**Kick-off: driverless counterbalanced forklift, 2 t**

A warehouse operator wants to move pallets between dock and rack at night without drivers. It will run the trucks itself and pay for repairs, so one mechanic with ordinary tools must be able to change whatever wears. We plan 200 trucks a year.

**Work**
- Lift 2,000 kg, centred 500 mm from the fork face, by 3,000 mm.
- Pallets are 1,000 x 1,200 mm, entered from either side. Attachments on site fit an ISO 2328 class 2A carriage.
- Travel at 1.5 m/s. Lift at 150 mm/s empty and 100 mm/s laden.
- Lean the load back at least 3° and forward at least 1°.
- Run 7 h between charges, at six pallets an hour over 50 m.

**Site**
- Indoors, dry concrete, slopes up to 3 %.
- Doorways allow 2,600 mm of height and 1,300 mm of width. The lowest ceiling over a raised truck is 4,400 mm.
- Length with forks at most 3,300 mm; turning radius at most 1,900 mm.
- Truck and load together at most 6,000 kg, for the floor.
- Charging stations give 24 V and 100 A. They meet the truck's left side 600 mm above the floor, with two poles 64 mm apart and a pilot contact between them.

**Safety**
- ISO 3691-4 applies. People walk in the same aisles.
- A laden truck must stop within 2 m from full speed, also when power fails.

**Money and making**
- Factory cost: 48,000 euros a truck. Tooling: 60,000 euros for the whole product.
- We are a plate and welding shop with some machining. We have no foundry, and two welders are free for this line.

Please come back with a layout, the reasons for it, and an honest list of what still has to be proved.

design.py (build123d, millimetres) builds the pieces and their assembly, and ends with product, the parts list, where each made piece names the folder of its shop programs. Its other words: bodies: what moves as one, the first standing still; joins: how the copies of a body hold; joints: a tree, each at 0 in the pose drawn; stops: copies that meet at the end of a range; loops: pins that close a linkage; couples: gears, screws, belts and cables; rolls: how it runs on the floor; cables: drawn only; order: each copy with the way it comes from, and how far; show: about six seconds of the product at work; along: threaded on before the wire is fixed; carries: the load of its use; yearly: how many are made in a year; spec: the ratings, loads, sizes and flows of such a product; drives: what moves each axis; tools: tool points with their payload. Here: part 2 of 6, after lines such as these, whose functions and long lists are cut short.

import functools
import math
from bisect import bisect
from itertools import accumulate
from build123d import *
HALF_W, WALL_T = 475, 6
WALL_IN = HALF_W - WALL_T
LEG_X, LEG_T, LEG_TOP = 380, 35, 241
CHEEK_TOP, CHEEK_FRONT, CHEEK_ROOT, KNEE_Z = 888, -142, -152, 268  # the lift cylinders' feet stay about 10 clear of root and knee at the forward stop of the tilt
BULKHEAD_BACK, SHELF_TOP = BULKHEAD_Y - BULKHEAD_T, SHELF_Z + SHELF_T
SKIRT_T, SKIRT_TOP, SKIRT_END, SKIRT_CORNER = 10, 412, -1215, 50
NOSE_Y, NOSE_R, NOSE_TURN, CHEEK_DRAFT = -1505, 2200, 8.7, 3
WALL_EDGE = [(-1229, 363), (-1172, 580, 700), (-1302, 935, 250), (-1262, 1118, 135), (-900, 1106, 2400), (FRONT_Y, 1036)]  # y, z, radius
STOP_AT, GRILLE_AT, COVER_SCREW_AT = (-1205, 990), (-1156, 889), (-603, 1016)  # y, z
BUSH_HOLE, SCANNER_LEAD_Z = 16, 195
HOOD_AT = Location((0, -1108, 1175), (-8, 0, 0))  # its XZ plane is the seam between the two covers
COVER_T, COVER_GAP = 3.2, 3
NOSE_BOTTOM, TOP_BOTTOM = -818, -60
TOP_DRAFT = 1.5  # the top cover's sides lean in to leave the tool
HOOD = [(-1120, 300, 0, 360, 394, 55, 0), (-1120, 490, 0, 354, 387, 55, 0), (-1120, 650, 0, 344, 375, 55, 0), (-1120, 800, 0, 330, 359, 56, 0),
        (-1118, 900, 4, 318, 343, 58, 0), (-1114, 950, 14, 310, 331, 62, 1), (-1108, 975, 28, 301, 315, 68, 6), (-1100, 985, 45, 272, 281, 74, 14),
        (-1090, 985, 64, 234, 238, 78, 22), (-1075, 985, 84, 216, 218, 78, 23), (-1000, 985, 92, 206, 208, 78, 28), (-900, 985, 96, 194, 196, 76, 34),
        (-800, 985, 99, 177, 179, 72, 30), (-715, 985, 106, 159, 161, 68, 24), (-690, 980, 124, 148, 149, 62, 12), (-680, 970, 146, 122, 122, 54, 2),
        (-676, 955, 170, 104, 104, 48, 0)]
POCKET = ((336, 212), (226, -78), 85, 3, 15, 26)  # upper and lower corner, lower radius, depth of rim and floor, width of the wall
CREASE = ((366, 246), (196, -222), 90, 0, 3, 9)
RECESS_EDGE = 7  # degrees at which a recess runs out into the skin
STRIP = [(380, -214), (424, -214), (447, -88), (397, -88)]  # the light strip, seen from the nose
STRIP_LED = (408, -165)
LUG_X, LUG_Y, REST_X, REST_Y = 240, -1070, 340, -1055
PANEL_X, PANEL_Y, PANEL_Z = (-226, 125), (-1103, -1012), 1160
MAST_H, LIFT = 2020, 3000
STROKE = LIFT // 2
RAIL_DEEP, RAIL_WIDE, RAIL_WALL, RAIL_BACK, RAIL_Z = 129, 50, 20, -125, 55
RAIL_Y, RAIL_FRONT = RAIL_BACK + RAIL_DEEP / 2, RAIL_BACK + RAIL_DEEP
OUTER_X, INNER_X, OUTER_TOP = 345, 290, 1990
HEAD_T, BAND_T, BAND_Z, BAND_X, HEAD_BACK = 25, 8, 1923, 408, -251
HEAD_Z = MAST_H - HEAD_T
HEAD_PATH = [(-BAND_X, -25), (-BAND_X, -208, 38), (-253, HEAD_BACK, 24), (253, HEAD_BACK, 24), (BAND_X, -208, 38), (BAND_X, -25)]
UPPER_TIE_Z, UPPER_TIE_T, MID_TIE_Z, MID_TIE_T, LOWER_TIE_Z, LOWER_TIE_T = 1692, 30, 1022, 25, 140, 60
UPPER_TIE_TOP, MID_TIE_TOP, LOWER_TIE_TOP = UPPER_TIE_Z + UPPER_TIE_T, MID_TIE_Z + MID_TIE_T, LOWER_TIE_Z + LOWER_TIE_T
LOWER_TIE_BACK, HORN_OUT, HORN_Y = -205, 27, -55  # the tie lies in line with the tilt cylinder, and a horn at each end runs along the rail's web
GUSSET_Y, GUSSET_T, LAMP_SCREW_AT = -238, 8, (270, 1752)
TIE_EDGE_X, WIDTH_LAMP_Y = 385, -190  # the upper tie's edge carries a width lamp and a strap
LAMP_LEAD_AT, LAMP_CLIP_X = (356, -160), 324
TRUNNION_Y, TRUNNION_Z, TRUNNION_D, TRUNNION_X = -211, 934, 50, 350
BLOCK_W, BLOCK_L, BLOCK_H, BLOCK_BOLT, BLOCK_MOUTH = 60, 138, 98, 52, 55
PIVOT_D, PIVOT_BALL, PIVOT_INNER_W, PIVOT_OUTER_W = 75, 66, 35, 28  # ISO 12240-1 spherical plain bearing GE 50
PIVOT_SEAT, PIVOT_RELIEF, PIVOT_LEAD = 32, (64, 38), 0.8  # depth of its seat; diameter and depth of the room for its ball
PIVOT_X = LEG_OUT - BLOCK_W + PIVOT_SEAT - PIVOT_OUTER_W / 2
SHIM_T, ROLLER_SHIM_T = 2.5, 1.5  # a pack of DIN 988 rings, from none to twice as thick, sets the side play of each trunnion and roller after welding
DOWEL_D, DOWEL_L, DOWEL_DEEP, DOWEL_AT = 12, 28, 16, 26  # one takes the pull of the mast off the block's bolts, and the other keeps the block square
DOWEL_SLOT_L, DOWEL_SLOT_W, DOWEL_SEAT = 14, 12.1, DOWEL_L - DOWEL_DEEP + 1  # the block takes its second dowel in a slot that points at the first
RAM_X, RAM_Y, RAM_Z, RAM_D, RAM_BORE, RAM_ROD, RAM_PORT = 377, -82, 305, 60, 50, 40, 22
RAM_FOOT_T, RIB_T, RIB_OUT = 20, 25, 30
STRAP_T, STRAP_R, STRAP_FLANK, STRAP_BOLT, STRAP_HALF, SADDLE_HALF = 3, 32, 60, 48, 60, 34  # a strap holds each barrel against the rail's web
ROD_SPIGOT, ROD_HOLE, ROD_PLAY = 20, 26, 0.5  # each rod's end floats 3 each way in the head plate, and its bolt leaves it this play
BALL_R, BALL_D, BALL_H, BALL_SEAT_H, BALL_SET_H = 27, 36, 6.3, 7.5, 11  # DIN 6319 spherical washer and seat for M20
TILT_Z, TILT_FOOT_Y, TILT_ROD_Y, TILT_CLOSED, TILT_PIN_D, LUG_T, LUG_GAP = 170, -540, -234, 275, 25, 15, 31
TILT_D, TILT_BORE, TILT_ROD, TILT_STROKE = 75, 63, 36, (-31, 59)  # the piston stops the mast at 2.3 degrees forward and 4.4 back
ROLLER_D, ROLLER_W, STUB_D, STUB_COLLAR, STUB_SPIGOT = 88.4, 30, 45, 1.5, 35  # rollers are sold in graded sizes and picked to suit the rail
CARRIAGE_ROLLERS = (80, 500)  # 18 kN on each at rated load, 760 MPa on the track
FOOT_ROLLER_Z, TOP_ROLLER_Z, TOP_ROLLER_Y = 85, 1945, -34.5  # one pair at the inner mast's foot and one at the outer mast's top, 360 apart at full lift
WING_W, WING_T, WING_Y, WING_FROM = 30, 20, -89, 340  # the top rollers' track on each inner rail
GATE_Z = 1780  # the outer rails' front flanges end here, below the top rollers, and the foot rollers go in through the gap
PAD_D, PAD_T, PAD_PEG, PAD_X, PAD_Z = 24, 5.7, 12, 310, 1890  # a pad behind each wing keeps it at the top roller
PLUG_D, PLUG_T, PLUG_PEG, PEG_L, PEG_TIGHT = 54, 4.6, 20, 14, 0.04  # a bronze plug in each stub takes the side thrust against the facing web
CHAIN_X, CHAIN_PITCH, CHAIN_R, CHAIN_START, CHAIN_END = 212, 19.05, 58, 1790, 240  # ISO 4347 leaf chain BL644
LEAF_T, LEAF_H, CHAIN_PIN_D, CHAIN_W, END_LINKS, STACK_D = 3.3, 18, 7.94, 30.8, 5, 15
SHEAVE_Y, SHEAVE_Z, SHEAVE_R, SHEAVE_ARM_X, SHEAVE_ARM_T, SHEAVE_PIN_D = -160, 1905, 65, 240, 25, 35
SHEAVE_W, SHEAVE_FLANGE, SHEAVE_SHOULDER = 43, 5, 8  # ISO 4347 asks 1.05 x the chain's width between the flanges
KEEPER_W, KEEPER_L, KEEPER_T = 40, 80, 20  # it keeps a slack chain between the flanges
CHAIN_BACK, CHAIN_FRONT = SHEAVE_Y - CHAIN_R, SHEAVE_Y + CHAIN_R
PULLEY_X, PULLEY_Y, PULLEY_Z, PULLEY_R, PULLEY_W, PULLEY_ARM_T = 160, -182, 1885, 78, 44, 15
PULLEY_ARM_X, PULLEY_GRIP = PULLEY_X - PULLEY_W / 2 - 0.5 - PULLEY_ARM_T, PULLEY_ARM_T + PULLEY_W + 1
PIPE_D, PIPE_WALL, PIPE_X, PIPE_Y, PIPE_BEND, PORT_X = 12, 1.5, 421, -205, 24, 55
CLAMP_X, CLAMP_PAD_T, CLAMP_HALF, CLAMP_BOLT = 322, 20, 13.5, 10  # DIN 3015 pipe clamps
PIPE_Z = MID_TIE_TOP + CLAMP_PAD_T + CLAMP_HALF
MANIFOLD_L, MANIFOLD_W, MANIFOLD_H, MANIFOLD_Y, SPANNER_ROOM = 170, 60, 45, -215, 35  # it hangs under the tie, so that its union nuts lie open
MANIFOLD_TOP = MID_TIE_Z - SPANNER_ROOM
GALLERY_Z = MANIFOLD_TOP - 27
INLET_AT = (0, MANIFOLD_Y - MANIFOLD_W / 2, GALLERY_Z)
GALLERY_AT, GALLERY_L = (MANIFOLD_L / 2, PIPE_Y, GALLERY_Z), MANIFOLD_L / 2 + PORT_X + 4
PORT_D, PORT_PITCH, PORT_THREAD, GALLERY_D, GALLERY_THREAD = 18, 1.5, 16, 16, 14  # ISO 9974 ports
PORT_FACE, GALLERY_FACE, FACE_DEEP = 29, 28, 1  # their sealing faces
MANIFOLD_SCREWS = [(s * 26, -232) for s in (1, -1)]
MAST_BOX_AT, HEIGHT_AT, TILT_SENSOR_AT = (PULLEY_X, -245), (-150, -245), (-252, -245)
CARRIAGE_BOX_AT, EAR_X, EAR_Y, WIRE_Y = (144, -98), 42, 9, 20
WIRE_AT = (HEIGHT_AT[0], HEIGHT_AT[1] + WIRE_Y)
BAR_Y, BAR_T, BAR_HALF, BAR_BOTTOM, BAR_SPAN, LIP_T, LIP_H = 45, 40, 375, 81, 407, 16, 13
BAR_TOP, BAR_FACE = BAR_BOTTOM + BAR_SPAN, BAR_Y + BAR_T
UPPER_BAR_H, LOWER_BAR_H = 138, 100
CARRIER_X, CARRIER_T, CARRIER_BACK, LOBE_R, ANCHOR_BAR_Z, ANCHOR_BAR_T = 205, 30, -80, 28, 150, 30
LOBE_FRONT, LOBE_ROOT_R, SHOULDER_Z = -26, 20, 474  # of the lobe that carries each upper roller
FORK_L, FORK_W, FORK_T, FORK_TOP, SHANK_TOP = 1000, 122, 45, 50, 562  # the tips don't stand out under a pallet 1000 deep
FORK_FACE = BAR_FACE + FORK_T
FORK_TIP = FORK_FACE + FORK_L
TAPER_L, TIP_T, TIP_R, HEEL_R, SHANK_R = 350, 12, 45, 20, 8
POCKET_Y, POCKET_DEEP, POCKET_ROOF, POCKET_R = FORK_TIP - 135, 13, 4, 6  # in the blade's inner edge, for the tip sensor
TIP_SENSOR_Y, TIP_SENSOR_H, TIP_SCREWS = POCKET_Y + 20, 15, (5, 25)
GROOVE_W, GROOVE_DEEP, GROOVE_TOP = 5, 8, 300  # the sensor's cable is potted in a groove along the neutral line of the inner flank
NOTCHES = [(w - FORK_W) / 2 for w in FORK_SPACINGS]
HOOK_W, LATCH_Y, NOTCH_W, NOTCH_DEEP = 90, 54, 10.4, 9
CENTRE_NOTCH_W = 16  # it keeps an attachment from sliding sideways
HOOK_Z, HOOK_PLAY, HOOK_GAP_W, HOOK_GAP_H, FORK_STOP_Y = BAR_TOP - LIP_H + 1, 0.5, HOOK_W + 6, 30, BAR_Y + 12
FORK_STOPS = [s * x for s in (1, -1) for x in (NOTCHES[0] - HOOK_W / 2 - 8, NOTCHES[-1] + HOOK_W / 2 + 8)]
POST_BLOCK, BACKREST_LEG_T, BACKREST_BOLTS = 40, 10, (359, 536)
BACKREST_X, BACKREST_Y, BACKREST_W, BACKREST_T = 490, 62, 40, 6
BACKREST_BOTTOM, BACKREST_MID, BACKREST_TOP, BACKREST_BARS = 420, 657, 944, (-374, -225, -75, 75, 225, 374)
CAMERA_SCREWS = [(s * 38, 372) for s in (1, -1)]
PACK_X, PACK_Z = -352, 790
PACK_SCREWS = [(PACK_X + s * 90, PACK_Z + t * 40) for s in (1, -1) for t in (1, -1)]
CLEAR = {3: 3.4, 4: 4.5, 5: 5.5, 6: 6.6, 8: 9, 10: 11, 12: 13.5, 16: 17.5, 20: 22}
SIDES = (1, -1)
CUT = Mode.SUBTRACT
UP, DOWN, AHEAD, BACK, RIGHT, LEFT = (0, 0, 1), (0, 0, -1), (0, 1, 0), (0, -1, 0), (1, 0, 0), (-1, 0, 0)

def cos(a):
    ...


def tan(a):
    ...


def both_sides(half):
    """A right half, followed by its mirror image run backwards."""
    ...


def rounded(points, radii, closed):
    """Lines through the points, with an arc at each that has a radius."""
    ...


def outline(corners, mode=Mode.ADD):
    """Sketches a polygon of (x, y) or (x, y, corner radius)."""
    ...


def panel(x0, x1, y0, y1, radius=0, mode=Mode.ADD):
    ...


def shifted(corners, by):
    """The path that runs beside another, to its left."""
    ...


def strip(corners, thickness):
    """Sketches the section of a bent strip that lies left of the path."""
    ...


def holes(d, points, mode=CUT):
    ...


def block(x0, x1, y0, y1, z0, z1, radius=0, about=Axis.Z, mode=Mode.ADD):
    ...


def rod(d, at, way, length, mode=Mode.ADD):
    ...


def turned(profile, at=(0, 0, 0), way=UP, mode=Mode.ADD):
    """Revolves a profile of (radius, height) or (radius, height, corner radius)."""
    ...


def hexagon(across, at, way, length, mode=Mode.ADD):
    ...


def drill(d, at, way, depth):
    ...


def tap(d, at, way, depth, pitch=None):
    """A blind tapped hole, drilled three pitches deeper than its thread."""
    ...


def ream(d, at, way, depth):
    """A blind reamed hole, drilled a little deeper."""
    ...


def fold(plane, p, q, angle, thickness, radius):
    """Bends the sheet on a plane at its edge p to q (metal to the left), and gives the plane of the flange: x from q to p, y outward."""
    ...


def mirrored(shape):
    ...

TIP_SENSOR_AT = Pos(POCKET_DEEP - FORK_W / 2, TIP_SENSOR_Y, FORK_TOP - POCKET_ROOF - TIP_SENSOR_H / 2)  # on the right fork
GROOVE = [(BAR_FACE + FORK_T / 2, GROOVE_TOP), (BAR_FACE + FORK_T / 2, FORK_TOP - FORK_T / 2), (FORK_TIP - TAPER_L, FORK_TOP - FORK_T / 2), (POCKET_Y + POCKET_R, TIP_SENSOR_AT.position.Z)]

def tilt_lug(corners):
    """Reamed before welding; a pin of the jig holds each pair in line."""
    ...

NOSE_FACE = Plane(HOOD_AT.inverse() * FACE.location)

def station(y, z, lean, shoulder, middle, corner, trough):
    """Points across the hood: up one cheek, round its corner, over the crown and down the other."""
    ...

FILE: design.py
def eased(rows, step):
    """Stations at even steps along the skin, on curves through the given ones that never overshoot."""
    crest = [station(*r)[6] for r in rows]
    run = [0, *accumulate((b - a).length for a, b in zip(crest, crest[1:]))]
    rates = [[(v - u) / (t - s) for u, v in zip(a, b)] for a, b, s, t in zip(rows, rows[1:], run, run[1:])]
    slopes = [rates[0], *([2 * p * q / (p + q) if p * q > 0 else 0 for p, q in zip(a, b)] for a, b in zip(rates, rates[1:])), rates[-1]]
    count, out = round(run[-1] / step), []
    for i in range(count + 1):
        k = min(bisect(run, s := run[-1] * i / count), len(rows) - 1) - 1
        h = run[k + 1] - run[k]
        t = (s - run[k]) / h
        out.append([(1 + 2 * t) * (1 - t) ** 2 * a + t * (1 - t) ** 2 * h * p + t * t * (3 - 2 * t) * b + t * t * (t - 1) * h * q
                    for a, b, p, q in zip(rows[k], rows[k + 1], slopes[k], slopes[k + 1])])
    return out


@functools.cache
def hood(depth, nose):
    """The solid that lies so deep under the outer skin of the nose cover, or of the top cover."""
    frame, model = Plane(HOOD_AT), station(*HOOD[6])[1:-1]
    knots = [0, *accumulate((b - a).length for a, b in zip(model, model[1:]))]
    rows = [r for r in eased(HOOD, 42) if (r[0] < -1010 if nose else r[2] > 66)]
    draft = tan(CHEEK_DRAFT if nose else TOP_DRAFT)
    net = [[Vector(p.X * (1 + draft * (p.Y if nose else TOP_BOTTOM - p.Z) / HALF_W), p.Y, p.Z) for p in map(frame.to_local_coords, station(*row))] for row in rows]
    wires = []
    for i, line in enumerate(net):
        ways = [(line[1] - line[0]).normalized(), (line[-1] - line[-2]).normalized()]
        curve = Edge.make_spline(line[1:-1], ways, parameters=knots, scale=False)
        square, points = Vector(1, 0, 0).cross(ways[0]).normalized() * -1, []
        for j, p in enumerate(line):
            if j < 2 or j > len(line) - 3:
                points.append(p - Vector(math.copysign(depth * math.hypot(1, draft), p.X), 0, 0))
            else:
                along = square if i in (0, len(net) - 1) else net[i + 1][j] - net[i - 1][j]
                points.append(p + curve.tangent_at(p).cross(along).normalized() * depth)
        crown = Edge.make_spline(points[1:-1], ways, parameters=knots, scale=False)
        wires.append(Wire([Edge.make_line(*points[:2]), crown, Edge.make_line(*points[-2:]), Edge.make_line(points[-1], points[0])]))
    return Solid.make_loft(wires)


@functools.cache
def on_skin(upper, lower, radius, inset):
    """Points and normals round a recess, so far inside its rim."""
    corners, count = both_sides([(*lower, radius), (*upper, 50)]), 96
    rim = NOSE_FACE * rounded([Vector(*c[:2]) for c in corners], [c[2] for c in corners], True)
    rays = [Axis(rim @ (k / count) + NOSE_FACE.z_dir.cross(rim % (k / count)) * inset, NOSE_FACE.z_dir) for k in range(count)]
    return [min(hood(0, True).find_intersection_points(ray), key=lambda hit: hit[0].Y) for ray in rays]


def scoop(upper, lower, radius, top, floor, width, depth):
    """What a recess with an S-shaped wall takes from the nose's solid at that depth."""
    outside, inside = (on_skin(upper, lower, radius, inset) for inset in (0, width))
    straight, rings = width * tan(RECESS_EDGE), []
    for run in (-6, -3, *(width * k / 6 for k in range(7)), width + 3, width + 6):
        t, curved = min(max(run / width, 0), 1), floor - top - straight
        down = top + straight * run / width + curved * t * t * (3 - 2 * t)
        slope = math.atan((straight + curved * 6 * t * (1 - t)) / width)
        share, down = (run - depth * math.sin(slope)) / width, down + depth * math.cos(slope)
        rings.append([p + (q - p) * share - (m + (n - m) * share).normalized() * down for (p, m), (q, n) in zip(outside, inside)])
    level = lambda ring, z: [p + NOSE_FACE.z_dir * (z - NOSE_FACE.to_local_coords(p).Z) for p in ring]
    front, *wall, back = (Wire([Edge.make_spline(ring, periodic=True, parameters=list(range(len(ring) + 1)))]) for ring in (level(rings[0], 60), *rings, level(rings[-1], -120)))
    faces = [face for wires in ([front, wall[0]], wall, [wall[-1], back]) for face in Shell.make_loft(wires, ruled=len(wires) == 2).faces()]
    return Solid(Shell([*faces, Face(front), Face(back)])).fix() - hood(depth + floor, True)


@functools.cache
def nose_form(depth):
    return hood(depth, True) - scoop(*CREASE, depth) - scoop(*POCKET, depth)


def in_hood(corners):
    """A path in y and z of the truck, in the hood's frame."""
    points = [Plane(HOOD_AT).to_local_coords(Vector(0, *c[:2])) for c in corners]
    return [(p.Y, p.Z, *c[2:]) for p, c in zip(points, corners)]


COVER_EDGE = in_hood(shifted([(WALL_EDGE[0][0] - 14, WALL_EDGE[0][1] - 53), *WALL_EDGE[1:]], COVER_GAP))
NOTCH = (PANEL_X[0] - 4, PANEL_X[1] + 4, 102, 8)  # round the post's panel: left, right, length, corner radius


def strip_window(grow, side=1):
    with BuildPart() as prism:
        with BuildSketch(Plane.XZ.offset(100)):
            outline([(side * x, z, 6) for x, z in STRIP])
            if grow:
                offset(amount=grow)
        extrude(amount=400)
    return prism.part


def make_nose_cover():
    with BuildPart() as part:
        add(nose_form(0))
        block(-600, 600, -600, 0, NOSE_BOTTOM, 200, mode=Mode.INTERSECT)
        add(nose_form(COVER_T), mode=CUT)
        for s in SIDES:
            with BuildSketch(Plane.YZ.offset(s * HALF_W)):
                outline([*COVER_EDGE[:4], COVER_EDGE[4][:2], (COVER_EDGE[4][0], COVER_EDGE[0][1])])
            extrude(amount=45, both=True, mode=CUT)
            add(strip_window(0, s), mode=CUT)
    return part.part


def make_top_cover():
    with BuildPart() as part:
        add(hood(0, False))
        block(-600, 600, 1, 700, TOP_BOTTOM, 200, mode=Mode.INTERSECT)
        add(hood(COVER_T, False), mode=CUT)
        block(NOTCH[0], NOTCH[1], -20, NOTCH[2], -40, 60, NOTCH[3], mode=CUT)
        for s in SIDES:
            with BuildSketch(Plane.YZ.offset(s * HALF_W)):
                outline([COVER_EDGE[3][:2], *COVER_EDGE[4:], (COVER_EDGE[5][0], -100), (COVER_EDGE[3][0], -100)])
            extrude(amount=30, both=True, mode=CUT)
    return part.part


@functools.cache
def make_right_light_strip():
    with BuildPart() as part:
        add(strip_window(7) & hood(COVER_T + 0.1, True))  # the flange that is bonded behind the window
        add(strip_window(-0.4) & hood(-0.6, True))
        add(hood(COVER_T + 3, True), mode=CUT)
        add(Solid.make_cylinder(11, 100, Plane((STRIP_LED[0], -255, STRIP_LED[1]), z_dir=BACK)) & hood(COVER_T + 1.5, True))
    return part.part


def make_left_light_strip():
    return mirrored(make_right_light_strip())


def make_strip_lamp():
    with BuildPart() as part:
        turned([(0, 0), (11, 0), (11, 10), (4, 12), (4, 18), (0, 18)])
    return part.part


@functools.cache
def make_right_nose_lug():
    with BuildPart() as part:
        with BuildSketch(Plane.YZ.offset(LUG_X - 20)):
            outline([(LUG_Y + 14, SHELF_TOP), (LUG_Y + 14, SHELF_TOP + 8), (LUG_Y - 14, SHELF_TOP + 8), (-1116, 1150), (-1116, 1200), (-1175, 1200), (-1175, 1160), (-1112, SHELF_TOP)])
        extrude(amount=40)
        add(HOOD_AT * hood(COVER_T + 0.1, True), mode=Mode.INTERSECT)
        rod(CLEAR[6], (LUG_X, LUG_Y, SHELF_TOP), UP, 20, CUT)
    return part.part


def make_left_nose_lug():
    return mirrored(make_right_nose_lug())


@functools.cache
def make_right_top_lug():
    y, z = COVER_SCREW_AT
    with BuildPart() as part:
        block(WALL_IN - 40, WALL_IN + 5, y - 60, y + 12, z + 38, z + 110)
        block(WALL_IN - 16, WALL_IN, y - 30, y + 10, z - 12, z + 40)
        add(HOOD_AT * hood(COVER_T + 0.1, False), mode=Mode.INTERSECT)
        block(WALL_IN, WALL_IN + 9, y - 70, y + 20, z, z + 46, mode=CUT)
        rod(7, (WALL_IN, y, z), LEFT, 16, CUT)
    return part.part


def make_left_top_lug():
    return mirrored(make_right_top_lug())


@functools.cache
def make_right_cover_rest():  # the top cover's rear end stands on the shelf, held down by a magnet
    with BuildPart() as part:
        block(REST_X - 14, REST_X + 14, REST_Y - 14, REST_Y + 14, SHELF_TOP, SHELF_TOP + 130, 6)
        add(HOOD_AT * hood(COVER_T + 0.1, False), mode=Mode.INTERSECT)
        rod(20.2, (REST_X, REST_Y, SHELF_TOP), UP, 3, CUT)
    return part.part


def make_left_cover_rest():
    return mirrored(make_right_cover_rest())


HOOK_DROP = 7


def make_nose_hook():  # it rests on the skirt and hooks behind it, and so holds the nose cover's lower edge
    with BuildPart() as part:
        block(-60, 60, NOSE_Y - 20, NOSE_Y + 20, SKIRT_TOP, SKIRT_TOP + 36)
        block(-60, 60, NOSE_Y + SKIRT_T + 2.5, NOSE_Y + 20, SKIRT_TOP - HOOK_DROP, SKIRT_TOP)
        add(HOOD_AT * hood(COVER_T + 0.1, True), mode=Mode.INTERSECT)
    return part.part


# ================================================================ outer mast
def rail(length):
    """A channel along z, with its back on y = 0 and its flanges toward +y."""
    with BuildPart() as part:
        with BuildSketch():
            panel(-RAIL_DEEP / 2, RAIL_DEEP / 2, 0, RAIL_WIDE)
            panel(RAIL_WALL - RAIL_DEEP / 2, RAIL_DEEP / 2 - RAIL_WALL, RAIL_WALL, RAIL_WIDE, mode=CUT)
        extrude(amount=length)
    return part.part


@functools.cache
def make_right_outer_rail():
    """Its front is toward +x."""
    track = RAIL_DEEP / 2 - RAIL_WALL
    with BuildPart() as part:
        add(rail(OUTER_TOP - RAIL_Z))
        block(track, RAIL_DEEP / 2, RAIL_WALL, RAIL_WIDE, GATE_Z - RAIL_Z, OUTER_TOP - RAIL_Z, mode=CUT)
        rod(STUB_SPIGOT, (TOP_ROLLER_Y - RAIL_Y, 0, TOP_ROLLER_Z - RAIL_Z), AHEAD, RAIL_WALL, CUT)
        rod(PAD_PEG, (-track, OUTER_X - PAD_X, PAD_Z - RAIL_Z), LEFT, RAIL_WALL, CUT)
    return part.part


def make_left_outer_rail():
    return mirrored(make_right_outer_rail())


def make_inner_rail():
    with BuildPart() as part:
        add(rail(MAST_H - RAIL_Z))
        rod(STUB_SPIGOT, (0, 0, FOOT_ROLLER_Z - RAIL_Z), AHEAD, RAIL_WALL, CUT)
    return part.part


def make_rail_wing():  # welded through from both sides and dressed flush on its track; a rolled J section has it in one piece
    with BuildPart() as part:
        block(0, WING_W, -WING_T / 2, WING_T / 2, WING_FROM, HEAD_Z)
    return part.part


def slide_pad(d, thick, peg):
    """Its head stands on z = 0, and its peg is pressed in below."""
    r = (peg + PEG_TIGHT) / 2
    with BuildPart() as part:
        turned([(0, -PEG_L), (r - 0.5, -PEG_L), (r, 1 - PEG_L), (r, 0), (d / 2, 0), (d / 2, thick - 1), (d / 2 - 2, thick), (0, thick)])
    return part.part


def make_wing_pad():
    return slide_pad(PAD_D, PAD_T, PAD_PEG)


def make_thrust_plug():
    return slide_pad(PLUG_D, PLUG_T, PLUG_PEG)


def make_upper_tie():
    flange = OUTER_X - RAIL_WIDE + 2
    with BuildPart() as part:
        with BuildSketch():
            outline(both_sides([(320, HEAD_BACK, 30), (TIE_EDGE_X, -222, 8), (TIE_EDGE_X, RAM_Y - SADDLE_HALF), (OUTER_X + 2, RAM_Y - SADDLE_HALF),
                                (OUTER_X + 2, RAIL_BACK), (flange, RAIL_BACK), (flange, -188, 25)]))
            for s in SIDES:
                holes(CLEAR[16], [(s * CHAIN_X, CHAIN_BACK)])
                holes(BUSH_HOLE, [(s * LAMP_LEAD_AT[0], LAMP_LEAD_AT[1])])
            holes(16, [WIRE_AT])  # the height encoder's wire passes
        extrude(amount=UPPER_TIE_T)
        for s in SIDES:
            tap(8, (s * TIE_EDGE_X, RAM_Y - STRAP_BOLT, UPPER_TIE_T / 2), (-s, 0, 0), 20)
            for t in SIDES:
                tap(5, (s * TIE_EDGE_X, WIDTH_LAMP_Y + t * 12, 10), (-s, 0, 0), 12)
    return part.part


def make_strap_pad():
    """It stands on the rail's web, ahead of the barrel, and takes the strap's front bolt."""
    half, out = STRAP_BOLT - SADDLE_HALF, TIE_EDGE_X - OUTER_X
    with BuildPart() as part:
        block(0, out, -half, half, -UPPER_TIE_T / 2, UPPER_TIE_T / 2)
        tap(8, (out, 0, 0), LEFT, 20)
    return part.part


def make_barrel_strap():
    """Its origin is on the barrel's axis."""
    ear, apex = TIE_EDGE_X - RAM_X, STRAP_R / cos(STRAP_FLANK)
    knee = (apex - ear) / tan(STRAP_FLANK)
    with BuildPart() as part:
        with BuildSketch():
            strip([(ear, STRAP_HALF), (ear, knee, 2 * STRAP_T), (apex, 0, STRAP_R), (ear, -knee, 2 * STRAP_T), (ear, -STRAP_HALF)], STRAP_T)
        extrude(amount=UPPER_TIE_T / 2, both=True)
        for s in SIDES:
            rod(CLEAR[8], (ear, s * STRAP_BOLT, 0), RIGHT, STRAP_T, CUT)
    return part.part


def make_middle_tie():
    with BuildPart() as part:
        with BuildSketch():
            panel(-TRUNNION_X + 6, TRUNNION_X - 6, -252, -172, 10)
            holes(30, [(s * PORT_X, PIPE_Y) for s in SIDES])
            holes(CLEAR[8], MANIFOLD_SCREWS)
            holes(5, [(x + s * EAR_X, y + EAR_Y) for x, y in (MAST_BOX_AT, HEIGHT_AT, TILT_SENSOR_AT) for s in SIDES])
        extrude(amount=MID_TIE_T)
    return part.part


def make_lower_tie():
    flange, horn = OUTER_X - RAIL_WIDE + 2, OUTER_X + HORN_OUT
    with BuildPart() as part:
        with BuildSketch():
            outline(both_sides([(300, LOWER_TIE_BACK, 60), (horn, -160, 40), (horn, HORN_Y, 10), (OUTER_X, HORN_Y), (OUTER_X, RAIL_BACK), (flange, RAIL_BACK), (flange - 16, RAIL_BACK - 8, 30)]))
        extrude(amount=LOWER_TIE_T)
    return part.part


def make_mast_lug():
    root, half = LOWER_TIE_BACK - TILT_ROD_Y, LOWER_TIE_T / 2 - 2
    return tilt_lug([(root, -half), (root, half), (-28, half, 24), (-28, -half, 24)])


def make_trunnion_bracket():
    with BuildPart() as part:
        with BuildSketch():
            outline([(RAIL_BACK, 830), (RAIL_BACK, MID_TIE_Z), (-258, MID_TIE_Z), (-258, 890, 40)])
            holes(TRUNNION_D, [(TRUNNION_Y, TRUNNION_Z)])
        extrude(amount=30)
    return part.part


TRUNNION_COLLAR = PIVOT_X - PIVOT_INNER_W / 2 - SHIM_T - TRUNNION_X


def make_trunnion():
    r = TRUNNION_D / 2 - 0.02
    with BuildPart() as part:
        turned([(0, -26), (r - 1, -26), (r, -25), (r, 0), (32, 0), (32, TRUNNION_COLLAR), (r, TRUNNION_COLLAR), (r, 60), (r - 2, 62), (0, 62)])
    return part.part


def make_trunnion_block():
    low = CHEEK_TOP - TRUNNION_Z
    with BuildPart() as part:
        block(-BLOCK_L / 2, BLOCK_L / 2, low, low + BLOCK_H, -BLOCK_W, 0)
        turned([(0, 0), (PIVOT_D / 2 + PIVOT_LEAD, 0), (PIVOT_D / 2, PIVOT_LEAD), (PIVOT_D / 2, PIVOT_SEAT), (0, PIVOT_SEAT)], (0, 0, -BLOCK_W), mode=CUT)
        for d, depth in (PIVOT_RELIEF, (BLOCK_MOUTH, BLOCK_W)):
            rod(d, (0, 0, -BLOCK_W), UP, depth, CUT)
        for s in SIDES:
            rod(CLEAR[16], (s * BLOCK_BOLT, low, -LEG_T / 2), AHEAD, BLOCK_H, CUT)
        ream(DOWEL_D, (DOWEL_AT, low, -LEG_T / 2), AHEAD, DOWEL_SEAT)
        with BuildSketch(Plane.XZ.offset(-low)):
            with Locations((-DOWEL_AT, -LEG_T / 2)):
                SlotOverall(DOWEL_SLOT_L, DOWEL_SLOT_W)
        extrude(amount=-DOWEL_SEAT, mode=CUT)
    return part.part


def make_pivot_inner_ring():
    with BuildPart() as part:
        Sphere(PIVOT_BALL / 2)
        Cylinder(PIVOT_D / 2, PIVOT_INNER_W, mode=Mode.INTERSECT)
        Cylinder(TRUNNION_D / 2, PIVOT_INNER_W, mode=CUT)
    return part.part


def make_pivot_outer_ring():
    with BuildPart() as part:
        Cylinder(PIVOT_D / 2 + 0.01, PIVOT_OUTER_W)
        Sphere(PIVOT_BALL / 2 + 0.05, mode=CUT)
    return part.part


def make_cylinder_foot():
    with BuildPart() as part:
        with BuildSketch():
            outline([(OUTER_X - RAM_X, -RAM_D / 2), (34, -RAM_D / 2, 25), (34, 34, 25), (OUTER_X - RAM_X, 34)])
            holes(20.5, [(0, 0)])
        extrude(amount=RAM_FOOT_T)
    return part.part


def make_foot_rib():  # it leads the cylinder's thrust into the rail, so that the foot needs no weld beside the barrel, and is the gusset of the lower tie's horn
    high = RAM_Z - RAM_FOOT_T - LOWER_TIE_TOP
    with BuildPart() as part:
        with BuildSketch():
            outline([(0, 0), (0, -high), (HORN_OUT - 7, -high), (RIB_OUT, -30), (RIB_OUT, 0)])
        extrude(amount=RIB_T)
    return part.part


@functools.cache
def make_right_gusset():
    height = BAND_Z - 6 - UPPER_TIE_TOP
    with BuildPart() as part:
        with BuildSketch(Plane.XY.offset(UPPER_TIE_TOP)):
            strip([(245, GUSSET_Y), (OUTER_X - 5, GUSSET_Y, 40), (OUTER_X - 5, RAIL_BACK)], GUSSET_T)
        extrude(amount=height)
        with BuildSketch(Plane.XZ.offset(-GUSSET_Y)):
            outline([(245, UPPER_TIE_TOP + 48), (275, UPPER_TIE_TOP + height), (245, UPPER_TIE_TOP + height)])
            holes(8, [LAMP_SCREW_AT], Mode.ADD)
        extrude(amount=-GUSSET_T, mode=CUT)
    return part.part


def make_left_gusset():
    return mirrored(make_right_gusset())


LAMP_AT = (386, -178, UPPER_TIE_TOP + 64)


@functools.cache
def make_right_lamp_box():
    thick, high = 2, 60
    tab = Plane.XZ.offset(-GUSSET_Y)
    with BuildPart() as part:
        with BuildSketch(tab):
            panel(246, 328, UPPER_TIE_TOP, UPPER_TIE_TOP + high)
            holes(CLEAR[8], [LAMP_SCREW_AT])
        extrude(amount=thick)
        back = fold(tab, (328, UPPER_TIE_TOP), (328, UPPER_TIE_TOP + high), -15, thick, thick)
        with BuildSketch(back):
            panel(0, high, 0, 94)
        extrude(amount=thick)
        with BuildSketch(fold(back, (high, 94), (0, 94), -75, thick, thick)):
            outline([(0, 0), (high, 0), (high, 76, 3), (0, 76, 3)])
            panel(-5, 9, 27, 59, 2, CUT)
        extrude(amount=thick)
        top = fold(back, (0, 90), (0, 30), -90, thick, thick)
        with BuildSketch(top):
            outline([(0, 0), (60, 0), (78, 70, 4), (12, 78, 4)])
            holes(16.5, [tuple(top.to_local_coords(Vector(LAMP_AT)))[:2]])
        extrude(amount=thick)
    return part.part


def make_left_lamp_box():
    return mirrored(make_right_lamp_box())


def make_mast_lamp():
    with BuildPart() as part:
        turned([(0, -16), (8, -16), (8, 0), (28, 0), (28, 29, 27.5), (0, 29)])
    return part.part


def make_width_lamp():
    with BuildPart() as part:
        block(-24, 24, -15, 15, 0, 34, 3)
        rod(16, (0, -15, 18), BACK, 2)
        for s in SIDES:
            rod(CLEAR[5], (s * 12, -4, 0), UP, 34, CUT)
            rod(9.5, (s * 12, -4, 25), UP, 9, CUT)
    return part.part


# ================================================================ inner mast
def make_inner_tie():
    with BuildPart() as part:
        with BuildSketch():
            panel(12 - INNER_X, INNER_X - 12, 230, 350, 8)
        extrude(amount=15)
    return part.part


def make_head_plate():
    rim, flange = shifted(HEAD_PATH, BAND_T), INNER_X - RAIL_WIDE - 1
    back, front, roller = RAIL_Y - LOBE_R - 6, LOBE_FRONT + 6, ROLLER_D / 2 + 4
    window = [(INNER_X, RAIL_BACK - 0.5), (INNER_X, RAIL_FRONT + 0.5), (flange, RAIL_FRONT + 0.5), (flange, RAIL_Y + roller), (CARRIER_X - 6, front, 6), (CARRIER_X - 6, back, 6),
              (flange, RAIL_Y - roller), (flange, RAIL_BACK - 0.5)]
    with BuildPart() as part:
        with BuildSketch():
            outline([*rim, (OUTER_X + 10, -25), (INNER_X + 20, RAIL_FRONT + 20), (-INNER_X - 20, RAIL_FRONT + 20), (-OUTER_X - 10, -25)])
            holes(ROD_HOLE, [(s * RAM_X, RAM_Y) for s in SIDES])
            for s in SIDES:  # the rails run up through the plate, which ties their flanges; the carriage's upper rollers follow them
                outline([(s * x, *rest) for x, *rest in window[::s]], CUT)
        extrude(amount=HEAD_T)
        tap(6, (*WIRE_AT, 0), UP, 14)
    return part.part


def make_chain_keeper():
    with BuildPart() as part:
        block(-KEEPER_W / 2, KEEPER_W / 2, -KEEPER_L / 2, KEEPER_L / 2, -KEEPER_T, 0)
    return part.part


def make_head_band():
    high = MAST_H - BAND_Z
    with BuildPart() as part:
        with BuildSketch():
            strip(HEAD_PATH, BAND_T)
        extrude(amount=high)
        with BuildSketch(Plane.XZ.offset(-HEAD_BACK)):
            outline(both_sides([(238, 0), (200, 29, 10)]))
        extrude(amount=-BAND_T, mode=CUT)
        with BuildSketch(Plane.YZ):
            outline([(-25, 0), (-25, 28), (-75, 0)])
        extrude(amount=BAND_X, both=True, mode=CUT)
    return part.part


def make_sheave_arm():
    with BuildPart() as part:
        with BuildSketch():
            outline([(RAIL_BACK, HEAD_Z), (-215, HEAD_Z), (-200, SHEAVE_Z - 35, 25), (RAIL_BACK, SHEAVE_Z - 75)])
            holes(SHEAVE_PIN_D, [(SHEAVE_Y, SHEAVE_Z)])
        extrude(amount=SHEAVE_ARM_T)
    return part.part


def make_pulley_arm():
    with BuildPart() as part:
        with BuildSketch():
            outline([(PULLEY_Y + 34, HEAD_Z), (PULLEY_Y - 40, HEAD_Z), (PULLEY_Y - 28, PULLEY_Z - 28, 24), (PULLEY_Y + 28, PULLEY_Z - 28, 24)])
            holes(25, [(PULLEY_Y, PULLEY_Z)])
        extrude(amount=PULLEY_ARM_T)
    return part.part


STUB_SEAT, SHEAVE_SEAT, SHEAVE_BORE = STUB_D + 0.02, SHEAVE_PIN_D - 0.01, 71.98  # bearing seats: m5, h6 and N7


RING_W = ROLLER_W - 3  # of a roller's inner ring
STUB_END = STUB_COLLAR + RING_W - 0.5


def stub_blank():
    r, seat = STUB_SPIGOT / 2 - 0.05, STUB_SEAT / 2
    with BuildPart() as part:
        turned([(0, -RAIL_WALL), (r - 5, -RAIL_WALL), (r, 5 - RAIL_WALL), (r, 0), (27.5, 0), (27.5, STUB_COLLAR), (seat, STUB_COLLAR), (seat, STUB_END - 1), (seat - 1, STUB_END), (0, STUB_END)])
    return part.part

def make_roller_stub():
    """Its spigot is welded from behind, and ground flush in a rail's web."""
    with BuildPart() as part:
        add(stub_blank())
        ream(PLUG_PEG, (0, 0, STUB_END), DOWN, PEG_L + 1)
    return part.part


def make_roller_inner_ring():
    with BuildPart() as part:
        turned([(STUB_D / 2, 0), (29, 0), (29, 10), (33, 15), (29, 20), (29, RING_W), (STUB_D / 2, RING_W)])
    return part.part


def make_roller_outer_ring():
    with BuildPart() as part:
        turned([(29.05, 0), (ROLLER_D / 2, 0, 2), (ROLLER_D / 2, ROLLER_W, 2), (29.05, ROLLER_W), (29.05, 20), (33.05, 15), (29.05, 10)])
    return part.part


SHEAVE_COLLAR, BEARING_3207 = SHEAVE_ARM_X - CHAIN_X - SHEAVE_W / 2 + SHEAVE_SHOULDER, (35, 72, 27)


def make_sheave_pin():
    r, seat, end = SHEAVE_PIN_D / 2 - 0.05, SHEAVE_SEAT / 2, SHEAVE_COLLAR + BEARING_3207[2]
    with BuildPart() as part:
        turned([(0, -20), (r - 1, -20), (r, -19), (r, 0), (22, 0), (22, SHEAVE_COLLAR), (seat, SHEAVE_COLLAR), (seat, end), (16.5, end), (16.5, end + 1.6), (seat, end + 1.6),
                (seat, end + 5), (seat - 1, end + 6), (0, end + 6)])
    return part.part


def make_sheave():
    tread, r, groove = CHAIN_R - LEAF_H / 2, SHEAVE_BORE / 2, SHEAVE_SHOULDER + BEARING_3207[2]
    rim = [(SHEAVE_R - 1, 0), (SHEAVE_R, 1), (SHEAVE_R, SHEAVE_FLANGE), (tread, SHEAVE_FLANGE)]
    with BuildPart() as part:
        turned([(32, 0), *rim, *((x, SHEAVE_W - z) for x, z in reversed(rim)), (r + 1, SHEAVE_W), (r, SHEAVE_W - 1),
                (r, groove + 2.65), (37.5, groove + 2.65), (37.5, groove), (r, groove), (r, SHEAVE_SHOULDER), (32, SHEAVE_SHOULDER)])
    return part.part


def make_pulley_pin():
    seat, r, end = 12.525, 12.4, PULLEY_GRIP
    with BuildPart() as part:
        turned([(0, -5), (15, -5), (16, -4), (16, 0), (seat, 0), (seat, PULLEY_ARM_T - 1), (r, PULLEY_ARM_T), (r, end), (11.95, end), (11.95, end + 1.3), (r, end + 1.3), (r, end + 3.5), (r - 0.5, end + 4),
                (0, end + 4)])
    return part.part


def make_cable_pulley():
    tread = PULLEY_R - 5
    with BuildPart() as part:
        turned([(13, 0), (85, 0), (86, 1), (86, 5), (tread, 5), (tread, PULLEY_W - 5), (86, PULLEY_W - 5), (86, PULLEY_W - 1), (85, PULLEY_W), (13, PULLEY_W), (12.5, PULLEY_W - 0.5), (12.5, 0.5)])
    return part.part


def make_chain_end():
    """The links of a leaf chain, laced 4 x 4, that stand on its anchor and never reach the sheave."""
    with BuildPart() as part:
        for k in range(END_LINKS):
            for first, leaves in ((-4, 1), (-1, 2), (3, 1)) if k % 2 else ((-3, 2), (1, 2)):
                with BuildSketch(Plane.YZ.offset(first * LEAF_T + 0.05)):
                    panel(-7, 7, k * CHAIN_PITCH, (k + 1) * CHAIN_PITCH)
                    holes(LEAF_H, [(0, k * CHAIN_PITCH), (0, (k + 1) * CHAIN_PITCH)], Mode.ADD)
                extrude(amount=leaves * LEAF_T - 0.1)
        for k in range(END_LINKS + 1):
            rod(CHAIN_PIN_D, (-CHAIN_W / 2, 0, k * CHAIN_PITCH), RIGHT, CHAIN_W)
    return part.part


def chain_anchor(length):
    with BuildPart() as part:
        block(-15, 15, -10, 10, -28, 9.5, 6, Axis.X)
        for s in SIDES:
            block(2 * s * LEAF_T - 3.5, 2 * s * LEAF_T + 3.5, -10, 10, -10, 10, mode=CUT)
        rod(8, (-15, 0, 0), RIGHT, 30, CUT)
        rod(16, (0, 0, -28), DOWN, length - 28)
    return part.part


def make_mast_anchor():
    return chain_anchor(210)


def make_carriage_anchor():
    return chain_anchor(135)


def make_anchor_sleeve():
    with BuildPart() as part:
        turned([(8.5, 0), (10.5, 0), (11, 0.5), (11, 37.5), (10.5, 38), (8.5, 38)])
    return part.part


# ================================================================ hydraulics
BARREL_L = 40 + 35 + STROKE + 35  # base, piston, stroke, gland


def make_lift_barrel():
    with BuildPart() as part:
        turned([(0, -16), (9, -16), (10, -15), (10, 0), (RAM_D / 2, 0), (RAM_D / 2, BARREL_L - 2), (RAM_D / 2 - 2, BARREL_L), (RAM_ROD / 2 + 0.05, BARREL_L), (RAM_ROD / 2 + 0.05, BARREL_L - 35),
                (RAM_BORE / 2, BARREL_L - 35), (RAM_BORE / 2, 40), (4.5, 40), (4.5, RAM_PORT - 4), (0, RAM_PORT - 4)])
        block(RAM_D / 2 - 2, RAM_D, -15, 15, RAM_PORT - 13, RAM_PORT + 17, mode=CUT)
        rod(18, (RAM_D / 2, 0, RAM_PORT), LEFT, 16, CUT)
        rod(8, (0, 0, RAM_PORT), RIGHT, 20, CUT)
        hexagon(12, (0, 2 - RAM_D / 2, BARREL_L - 42), BACK, 11)  # bleed screw
        turned([(0, 0), (3, 0), (3, 24), (4, 26), (3, 32, 1), (0, 32)], (0, -5 - RAM_D / 2, BARREL_L - 42))
    return part.part


ROD_SHOULDER, ROD_TOP = HEAD_Z - BALL_SET_H - RAM_Z, MAST_H + ROD_PLAY - RAM_Z


def make_lift_rod():
    piston, spigot = RAM_BORE / 2 - 0.05, ROD_SPIGOT / 2
    with BuildPart() as part:
        turned([(0, 40), (piston, 40), (piston, 75), (RAM_ROD / 2, 75), (RAM_ROD / 2, ROD_SHOULDER), (spigot, ROD_SHOULDER), (spigot, ROD_TOP), (6, ROD_TOP), (6, ROD_TOP - 28), (0, ROD_TOP - 28)])
    return part.part


BALL_CENTRE = (0, 0, BALL_H - math.sqrt(BALL_R ** 2 - 10.5 ** 2))


def make_spherical_washer():
    with BuildPart() as part:
        add(make_ring(21, BALL_D, BALL_H))
        with Locations(BALL_CENTRE):
            Sphere(BALL_R, mode=Mode.INTERSECT)
    return part.part


def make_washer_seat():
    with BuildPart() as part:
        add(above(BALL_SET_H - BALL_SEAT_H) * make_ring(23.2, BALL_D, BALL_SEAT_H))
        with Locations(BALL_CENTRE):
            Sphere(BALL_R, mode=CUT)
    return part.part


def make_burst_valve():
    """An elbow with a hose-burst valve and a 12 mm cutting-ring union."""
    out = PIPE_X - RAM_X - RAM_D / 2 + 2
    with BuildPart() as part:
        rod(18, (0, 0, 0), LEFT, 12)
        block(0, out + 12, -12, 12, -12, 16, 3, Axis.X)
        rod(18, (out, 0, 16), UP, 24)
        hexagon(22, (out, 0, 38), UP, 18)
        rod(8, (-12, 0, 0), RIGHT, out + 16, CUT)
        rod(8, (out, 0, 0), UP, 56, CUT)
        rod(PIPE_D, (out, 0, 38), UP, 18, CUT)
    return part.part


def make_pipe_union():
    with BuildPart() as part:
        rod(18, (0, 0, -12), UP, 26)
        hexagon(24, (0, 0, 0), UP, 8)
        hexagon(22, (0, 0, 11), UP, 17)
        rod(9, (0, 0, -12), UP, 40, CUT)
        rod(PIPE_D, (0, 0, 10), UP, 18, CUT)
    return part.part


def make_pressure_sensor():
    """It closes the gallery. Pressure that falls under the empty carriage's tells of a slack chain, and lowering stops."""
    with BuildPart() as part:
        turned([(0, -12), (GALLERY_D / 2, -12), (GALLERY_D / 2, 0), (10.5, 0), (10.5, 42, 2), (6, 42), (6, 54), (0, 54)])
        hexagon(22, (0, 0, 0), UP, 12)
    return part.part


MANIFOLD_PORTS = [((s * PORT_X, PIPE_Y, MANIFOLD_TOP), DOWN, MANIFOLD_TOP - GALLERY_Z) for s in SIDES] + [(INLET_AT, AHEAD, PIPE_Y - INLET_AT[1])]


def make_manifold():
    with BuildPart() as part:
        block(-MANIFOLD_L / 2, MANIFOLD_L / 2, MANIFOLD_Y - MANIFOLD_W / 2, MANIFOLD_Y + MANIFOLD_W / 2, MANIFOLD_TOP - MANIFOLD_H, MANIFOLD_TOP)
        drill(GALLERY_D - PORT_PITCH, GALLERY_AT, LEFT, GALLERY_L)
        rod(GALLERY_D, GALLERY_AT, LEFT, GALLERY_THREAD, CUT)
        rod(GALLERY_FACE, GALLERY_AT, LEFT, FACE_DEEP, CUT)
        for at, way, depth in MANIFOLD_PORTS:
            drill(PORT_D - PORT_PITCH, at, way, depth)
            rod(PORT_D, at, way, PORT_THREAD, CUT)
            rod(PORT_FACE, at, way, FACE_DEEP, CUT)
        for x, y in MANIFOLD_SCREWS:
            tap(8, (x, y, MANIFOLD_TOP), DOWN, 14)
    return part.part


def make_manifold_spacer():
    with BuildPart() as part:
        turned([(4.5, 0), (8.5, 0), (9, 0.5), (9, SPANNER_ROOM - 0.5), (8.5, SPANNER_ROOM), (4.5, SPANNER_ROOM)])
    return part.part


def make_clamp_pad():
    with BuildPart() as part:
        block(-15, 15, -18, 18, 0, CLAMP_PAD_T)
        for s in SIDES:
            rod(6, (0, s * CLAMP_BOLT, 0), UP, CLAMP_PAD_T, CUT)
    return part.part


def make_pipe_clamp():
    """One half; its origin lies on the pipe's axis."""
    with BuildPart() as part:
        block(-15, 15, -17, 17, 0.3, CLAMP_HALF, 3)
        rod(PIPE_D, (-15, 0, 0), RIGHT, 30, CUT)
        for s in SIDES:
            rod(CLEAR[6], (0, s * CLAMP_BOLT, 0), UP, CLAMP_HALF, CUT)
    return part.part


def pipe_corners(side):
    return [Vector(side * x, y, z) for x, y, z in ((PORT_X, PIPE_Y, MANIFOLD_TOP - FACE_DEEP + 10), (PORT_X, PIPE_Y, PIPE_Z), (PIPE_X, PIPE_Y, PIPE_Z), (PIPE_X, RAM_Y, PIPE_Z), (PIPE_X, RAM_Y, RAM_Z + RAM_PORT + 38))]


def lift_pipe(side):
    corners = pipe_corners(side)
    with BuildPart() as part:
        with BuildSketch(Plane(corners[0])):
            Circle(PIPE_D / 2)
            Circle(PIPE_D / 2 - PIPE_WALL, mode=CUT)
        sweep(path=rounded(corners, [0, PIPE_BEND, PIPE_BEND, PIPE_BEND, 0], False))
    return part.part


def make_right_lift_pipe():
    return lift_pipe(1)


def make_left_lift_pipe():
    return lift_pipe(-1)


TILT_BASE, TILT_PISTON, TILT_END = 51, 40, TILT_CLOSED - 41
TILT_GLAND = TILT_BASE + TILT_PISTON + TILT_STROKE[1] - TILT_STROKE[0]
TILT_PORTS, TILT_PORT_H = (TILT_BASE + 4, TILT_GLAND), TILT_D / 2 + 10


def cylinder_eye(x, way):
    rod(50, (x, -15, 0), AHEAD, 30)
    block(min(x, x + way * 30), max(x, x + way * 30), -15, 15, -20, 20)
    rod(TILT_PIN_D, (x, -15, 0), AHEAD, 30, CUT)


def make_tilt_barrel():
    r, bore, gland = TILT_D / 2, TILT_BORE / 2, TILT_ROD / 2 + 0.05
    with BuildPart() as part:
        turned([(0, 29), (r - 2, 29), (r, 31), (r, TILT_END - 2), (r - 2, TILT_END), (0, TILT_END)], way=RIGHT)
        for x in TILT_PORTS:
            rod(25, (x, 0, 0), UP, TILT_PORT_H)
            rod(8, (x, 0, 0), UP, TILT_PORT_H, CUT)
        turned([(0, TILT_BASE), (bore, TILT_BASE), (bore, TILT_GLAND), (gland, TILT_GLAND), (gland, TILT_END), (0, TILT_END)], way=RIGHT, mode=CUT)
        cylinder_eye(0, 1)
    return part.part


def make_tilt_rod():
    piston, r, crown = TILT_BORE / 2 - 0.05, TILT_ROD / 2, TILT_BASE + TILT_PISTON
    with BuildPart() as part:
        turned([(0, TILT_BASE), (piston, TILT_BASE), (piston, crown), (r, crown), (r, TILT_CLOSED - 42), (r - 3, TILT_CLOSED - 39), (r - 3, TILT_CLOSED - 27), (0, TILT_CLOSED - 27)], way=RIGHT)
        cylinder_eye(TILT_CLOSED, -1)
    return part.part


TILT_GRIP, TILT_PIN_FIT = LUG_GAP + 2 * LUG_T + 0.5, TILT_PIN_D - 0.25  # the play that lugs welded in a jig ask for


def make_tilt_pin():
    r = TILT_PIN_FIT / 2
    with BuildPart() as part:
        turned([(0, 5), (15, 5), (16, 4), (16, 0), (r, 0), (r, -TILT_GRIP), (11.95, -TILT_GRIP), (11.95, -TILT_GRIP - 1.3), (r, -TILT_GRIP - 1.3), (r, -TILT_GRIP - 4), (r - 1, -TILT_GRIP - 5), (0, -TILT_GRIP - 5)])
    return part.part


PACK_PORTS = [(x, 45, 45) for x in (-45, 0, 45)]


def make_power_pack():
    """Valve block with its mounting ears, the pump motor above and the tank below; x across, y up, z away from the bulkhead."""
    with BuildPart() as part:
        block(-102, 102, -52, 52, 0, 8, 6)
        block(-72, 72, -30, 35, 8, 225)
        turned([(0, 0), (65, 0), (65, 20), (62, 20), (62, 190), (65, 190), (65, 215, 8), (0, 215)], (0, 35, 155), AHEAD)
        for x, y, z in PACK_PORTS:
            hexagon(24, (x, y - 10, z), AHEAD, 10)
        rod(45, (-42, 2, 225), UP, 64)  # proportional solenoid of the lowering valve
        hexagon(27, (-72, 2, 190), LEFT, 14)  # its pressure compensator
        for x in (5, 48):
            rod(36, (x, 2, 225), UP, 50)  # tilt forward and tilt back solenoids
        for s in SIDES:
            rod(10, (55, 205, 155 + s * 20), RIGHT, 25)
        for x, z in PACK_SCREWS:
            rod(CLEAR[10], (x - PACK_X, z - PACK_Z, 0), UP, 8, CUT)
        block(-75, 75, -268, -30, 10, 320, 20, Axis.Y)
        block(-72, 72, -265, -33, 13, 317, 17, Axis.Y, CUT)
        rod(90, (0, -33, 155), BACK, 90)  # gear pump
        rod(40, (0, -123, 155), BACK, 120)  # suction filter
    return part.part


# ================================================================ carriage and forks
def make_upper_bar():
    with BuildPart() as part:
        block(-BAR_HALF, BAR_HALF, BAR_Y, BAR_FACE, BAR_TOP - UPPER_BAR_H, BAR_TOP)
        block(-BAR_HALF, BAR_HALF, BAR_Y, BAR_FACE - LIP_T, BAR_TOP - LIP_H, BAR_TOP, mode=CUT)
        for x, w in [(0, CENTRE_NOTCH_W), *((s * n, NOTCH_W) for s in SIDES for n in NOTCHES)]:
            block(x - w / 2, x + w / 2, BAR_Y, BAR_FACE, BAR_TOP - LIP_H - NOTCH_DEEP, BAR_TOP, mode=CUT)
        for x in FORK_STOPS:
            tap(10, (x, FORK_STOP_Y, BAR_TOP - LIP_H), DOWN, 20)
        for x, z in CAMERA_SCREWS:
            tap(5, (x, BAR_Y, z), AHEAD, 12)
    return part.part


def make_lower_bar():
    with BuildPart() as part:
        block(-BAR_HALF, BAR_HALF, BAR_Y, BAR_FACE, BAR_BOTTOM, BAR_BOTTOM + LOWER_BAR_H)
        block(-BAR_HALF, BAR_HALF, BAR_Y, BAR_FACE - LIP_T, BAR_BOTTOM, BAR_BOTTOM + LIP_H, mode=CUT)
        block(-HOOK_GAP_W / 2, HOOK_GAP_W / 2, BAR_Y, BAR_FACE, BAR_BOTTOM, BAR_BOTTOM + HOOK_GAP_H, mode=CUT)  # the forks are hung on through this gap
    return part.part


def make_roller_plate():  # its back stays clear of the chain, and its shoulder under the head plate
    (low, high), back = CARRIAGE_ROLLERS, RAIL_Y - LOBE_R
    with BuildPart() as part:
        with BuildSketch():
            outline([(BAR_Y, 105), (BAR_Y, SHOULDER_Z), (LOBE_FRONT, SHOULDER_Z, LOBE_ROOT_R), (LOBE_FRONT, high + LOBE_R, LOBE_R), (back, high + LOBE_R, LOBE_R), (back, high - 20, 20),
                     (CARRIER_BACK, high - 38, 20), (CARRIER_BACK, low + 34, 10), (back, low + 16, 20), (back, low - LOBE_R, LOBE_R), (-10, low - LOBE_R, 20)])
            holes(STUB_SPIGOT, [(RAIL_Y, z) for z in CARRIAGE_ROLLERS])
        extrude(amount=CARRIER_T)
    return part.part


def make_anchor_bar():
    with BuildPart() as part:
        with BuildSketch():
            outline(both_sides([(CARRIER_X + CARRIER_T, RAIL_BACK + 7, 6), (CARRIER_X + CARRIER_T, CARRIER_BACK), (CARRIER_X, CARRIER_BACK), (CARRIER_X, -45)]))
            holes(6, [(s * CARRIER_X, CARRIER_BACK) for s in SIDES])  # reliefs for the corners of the roller plates
            holes(CLEAR[16], [(s * CHAIN_X, CHAIN_FRONT) for s in SIDES])
            holes(5, [(CARRIAGE_BOX_AT[0] + s * EAR_X, CARRIAGE_BOX_AT[1]) for s in SIDES])
        extrude(amount=ANCHOR_BAR_T)
    return part.part


def make_backrest_block():
    with BuildPart() as part:
        block(-POST_BLOCK / 2, POST_BLOCK / 2, -POST_BLOCK / 2, POST_BLOCK / 2, BACKREST_BOLTS[0] - 24, BACKREST_BOLTS[1] + 24)
        for z in BACKREST_BOLTS:
            tap(12, (POST_BLOCK / 2, 0, z), LEFT, 25)
    return part.part


def make_backrest_frame():
    leg = BAR_HALF + POST_BLOCK + BACKREST_LEG_T
    with BuildPart() as part:
        with BuildSketch():
            strip(both_sides([(leg, BACKREST_BOTTOM), (BACKREST_X, BACKREST_BOTTOM, 45), (BACKREST_X, BACKREST_TOP, 55)]), BACKREST_T)
        extrude(amount=BACKREST_W)
    return part.part


def make_backrest_rail():
    with BuildPart() as part:
        block(BACKREST_T - BACKREST_X, BACKREST_X - BACKREST_T, 0, BACKREST_W, 0, BACKREST_T)
    return part.part


def make_backrest_bar():
    with BuildPart() as part:
        block(-BACKREST_T / 2, BACKREST_T / 2, 0, BACKREST_W, 0, BACKREST_TOP - BACKREST_MID - 2 * BACKREST_T)
    return part.part


def make_backrest_leg():
    with BuildPart() as part:
        with BuildSketch():
            outline([(BAR_Y - 4, BACKREST_BOLTS[0] - 24, 5), (BACKREST_Y + BACKREST_W - 4, BACKREST_BOLTS[0] - 24, 5), (BACKREST_Y + BACKREST_W - 4, BACKREST_MID), (BACKREST_Y, BACKREST_MID),
                     (BAR_Y - 4, BACKREST_BOLTS[1] + 24, 20)])
            holes(CLEAR[12], [(BAR_Y + BAR_T / 2, z) for z in BACKREST_BOLTS])
        extrude(amount=BACKREST_LEG_T)
    return part.part


def fork_blank():
    under = FORK_TOP - FORK_T
    with BuildPart() as part:
        with BuildSketch(Plane.YZ.offset(-FORK_W / 2)):
            outline([(BAR_FACE, under, 40), (FORK_TIP - TAPER_L, under), (FORK_TIP, FORK_TOP - TIP_T), (FORK_TIP, FORK_TOP), (FORK_FACE, FORK_TOP, HEEL_R),
                     (FORK_FACE, SHANK_TOP, SHANK_R), (BAR_FACE, SHANK_TOP)])
        extrude(amount=FORK_W)
    return part.part


@functools.cache
def make_right_fork():
    roof, flank = FORK_TOP - POCKET_ROOF, Plane.YZ.offset(-FORK_W / 2)
    with BuildPart() as part:
        add(fork_blank())
        with BuildSketch():
            outline(both_sides([(FORK_W / 2, 0), (FORK_W / 2, FORK_TIP, TIP_R)]))
        extrude(amount=SHANK_TOP + 1, mode=Mode.INTERSECT)
        with BuildSketch(flank):
            outline([(POCKET_Y, 0), (FORK_TIP, 0), (FORK_TIP, roof), (POCKET_Y, roof, POCKET_R)])
        extrude(amount=POCKET_DEEP, mode=CUT)
        with BuildSketch(flank):
            strip(shifted([GROOVE[0], *((*c, HEEL_R) for c in GROOVE[1:-1]), GROOVE[-1]], -GROOVE_W / 2), GROOVE_W)
            holes(GROOVE_W, GROOVE[:1], Mode.ADD)
        extrude(amount=GROOVE_DEEP, mode=CUT)
        for y in TIP_SCREWS:
            tap(3, (TIP_SENSOR_AT * Pos(0, y, 0)).position, RIGHT, 9)
    return part.part


def make_left_fork():
    return mirrored(make_right_fork())


def make_upper_hook():
    with BuildPart() as part:
        block(-HOOK_W / 2, HOOK_W / 2, LATCH_Y - 17, BAR_FACE, HOOK_Z, BAR_TOP + 38)
        block(-HOOK_W / 2, HOOK_W / 2, BAR_FACE - LIP_T - HOOK_PLAY, BAR_FACE, HOOK_Z, BAR_TOP, mode=CUT)
        rod(16, (0, LATCH_Y, HOOK_Z), UP, 60, CUT)
    return part.part


def make_lower_hook():
    with BuildPart() as part:
        block(-HOOK_W / 2, HOOK_W / 2, BAR_Y, BAR_FACE, BAR_BOTTOM - 29, BAR_BOTTOM + LIP_H - 2)
        block(-HOOK_W / 2, HOOK_W / 2, BAR_FACE - LIP_T - 2 * HOOK_PLAY, BAR_FACE, BAR_BOTTOM - 2 * HOOK_PLAY, BAR_BOTTOM + LIP_H, mode=CUT)
    return part.part


LATCH_THREAD = BAR_TOP + 38 - HOOK_Z


def make_fork_latch():
    """The body of a sprung index plunger."""
    with BuildPart() as part:
        rod(16, (0, 0, 0), DOWN, LATCH_THREAD)
        hexagon(19, (0, 0, 0), UP, 8)
        rod(10.06, (0, 0, 8), DOWN, 70, CUT)
    return part.part


def make_latch_pin():
    with BuildPart() as part:
        turned([(0, -LATCH_THREAD - 8), (4.2, -LATCH_THREAD - 8), (5, -LATCH_THREAD - 7), (5, 8), (9, 8), (9, 16, 6), (15.5, 24, 2), (15.5, 32, 5), (0, 33)])
    return part.part


TIP_SENSOR_W, TIP_SENSOR_GRIP = 12, 8.5


def make_tip_sensor():
    """It lies wholly inside the blade's outline. Its origin is on the pocket's floor, and it looks along y."""
    with BuildPart() as part:
        block(-TIP_SENSOR_W, 0, 0, 30, -TIP_SENSOR_H / 2, TIP_SENSOR_H / 2, 1.5, Axis.X)
        rod(9, (-TIP_SENSOR_W / 2, 30, 0), AHEAD, 1)
        for y in TIP_SCREWS:
            rod(CLEAR[3], (0, y, 0), LEFT, TIP_SENSOR_W, CUT)
            rod(6, (-TIP_SENSOR_GRIP, y, 0), LEFT, TIP_SENSOR_W, CUT)
    return part.part


def make_pallet_camera():
    with BuildPart() as part:
        block(-48, 48, BAR_Y - 5, BAR_Y, 300, 382, 4, Axis.Y)
        block(-48, 48, BAR_Y - 5, BAR_FACE - 6, 300, 340, 4, Axis.Y)
        for x in (-28, 0, 28):
            rod(16, (x, BAR_FACE - 6, 320), AHEAD, 2)
        for x, z in CAMERA_SCREWS:
            rod(CLEAR[5], (x, BAR_Y, z), BACK, 5, CUT)
    return part.part


def ears(y=0):
    """The foot of a small unit that two M5 screws hold."""
    block(-50, 50, y - 12, y + 12, 0, 4, 4)
    for s in SIDES:
        rod(CLEAR[5], (s * EAR_X, y, 0), UP, 4, CUT)


def make_mast_box():
    with BuildPart() as part:
        block(-34, 34, -32, 24, 0, 44, 5)
        ears(EAR_Y)
    return part.part


def make_carriage_box():
    with BuildPart() as part:
        block(-34, 34, -20, 24, 0, 50, 5)
        ears()
    return part.part


def make_height_encoder():
    with BuildPart() as part:
        block(-34, 34, -30, 30, 0, 80, 6, Axis.Y)
        rod(58, (0, -30, 42), BACK, 36)
        rod(10, (0, WIRE_Y, 80), UP, 14)
        ears(EAR_Y)
    return part.part
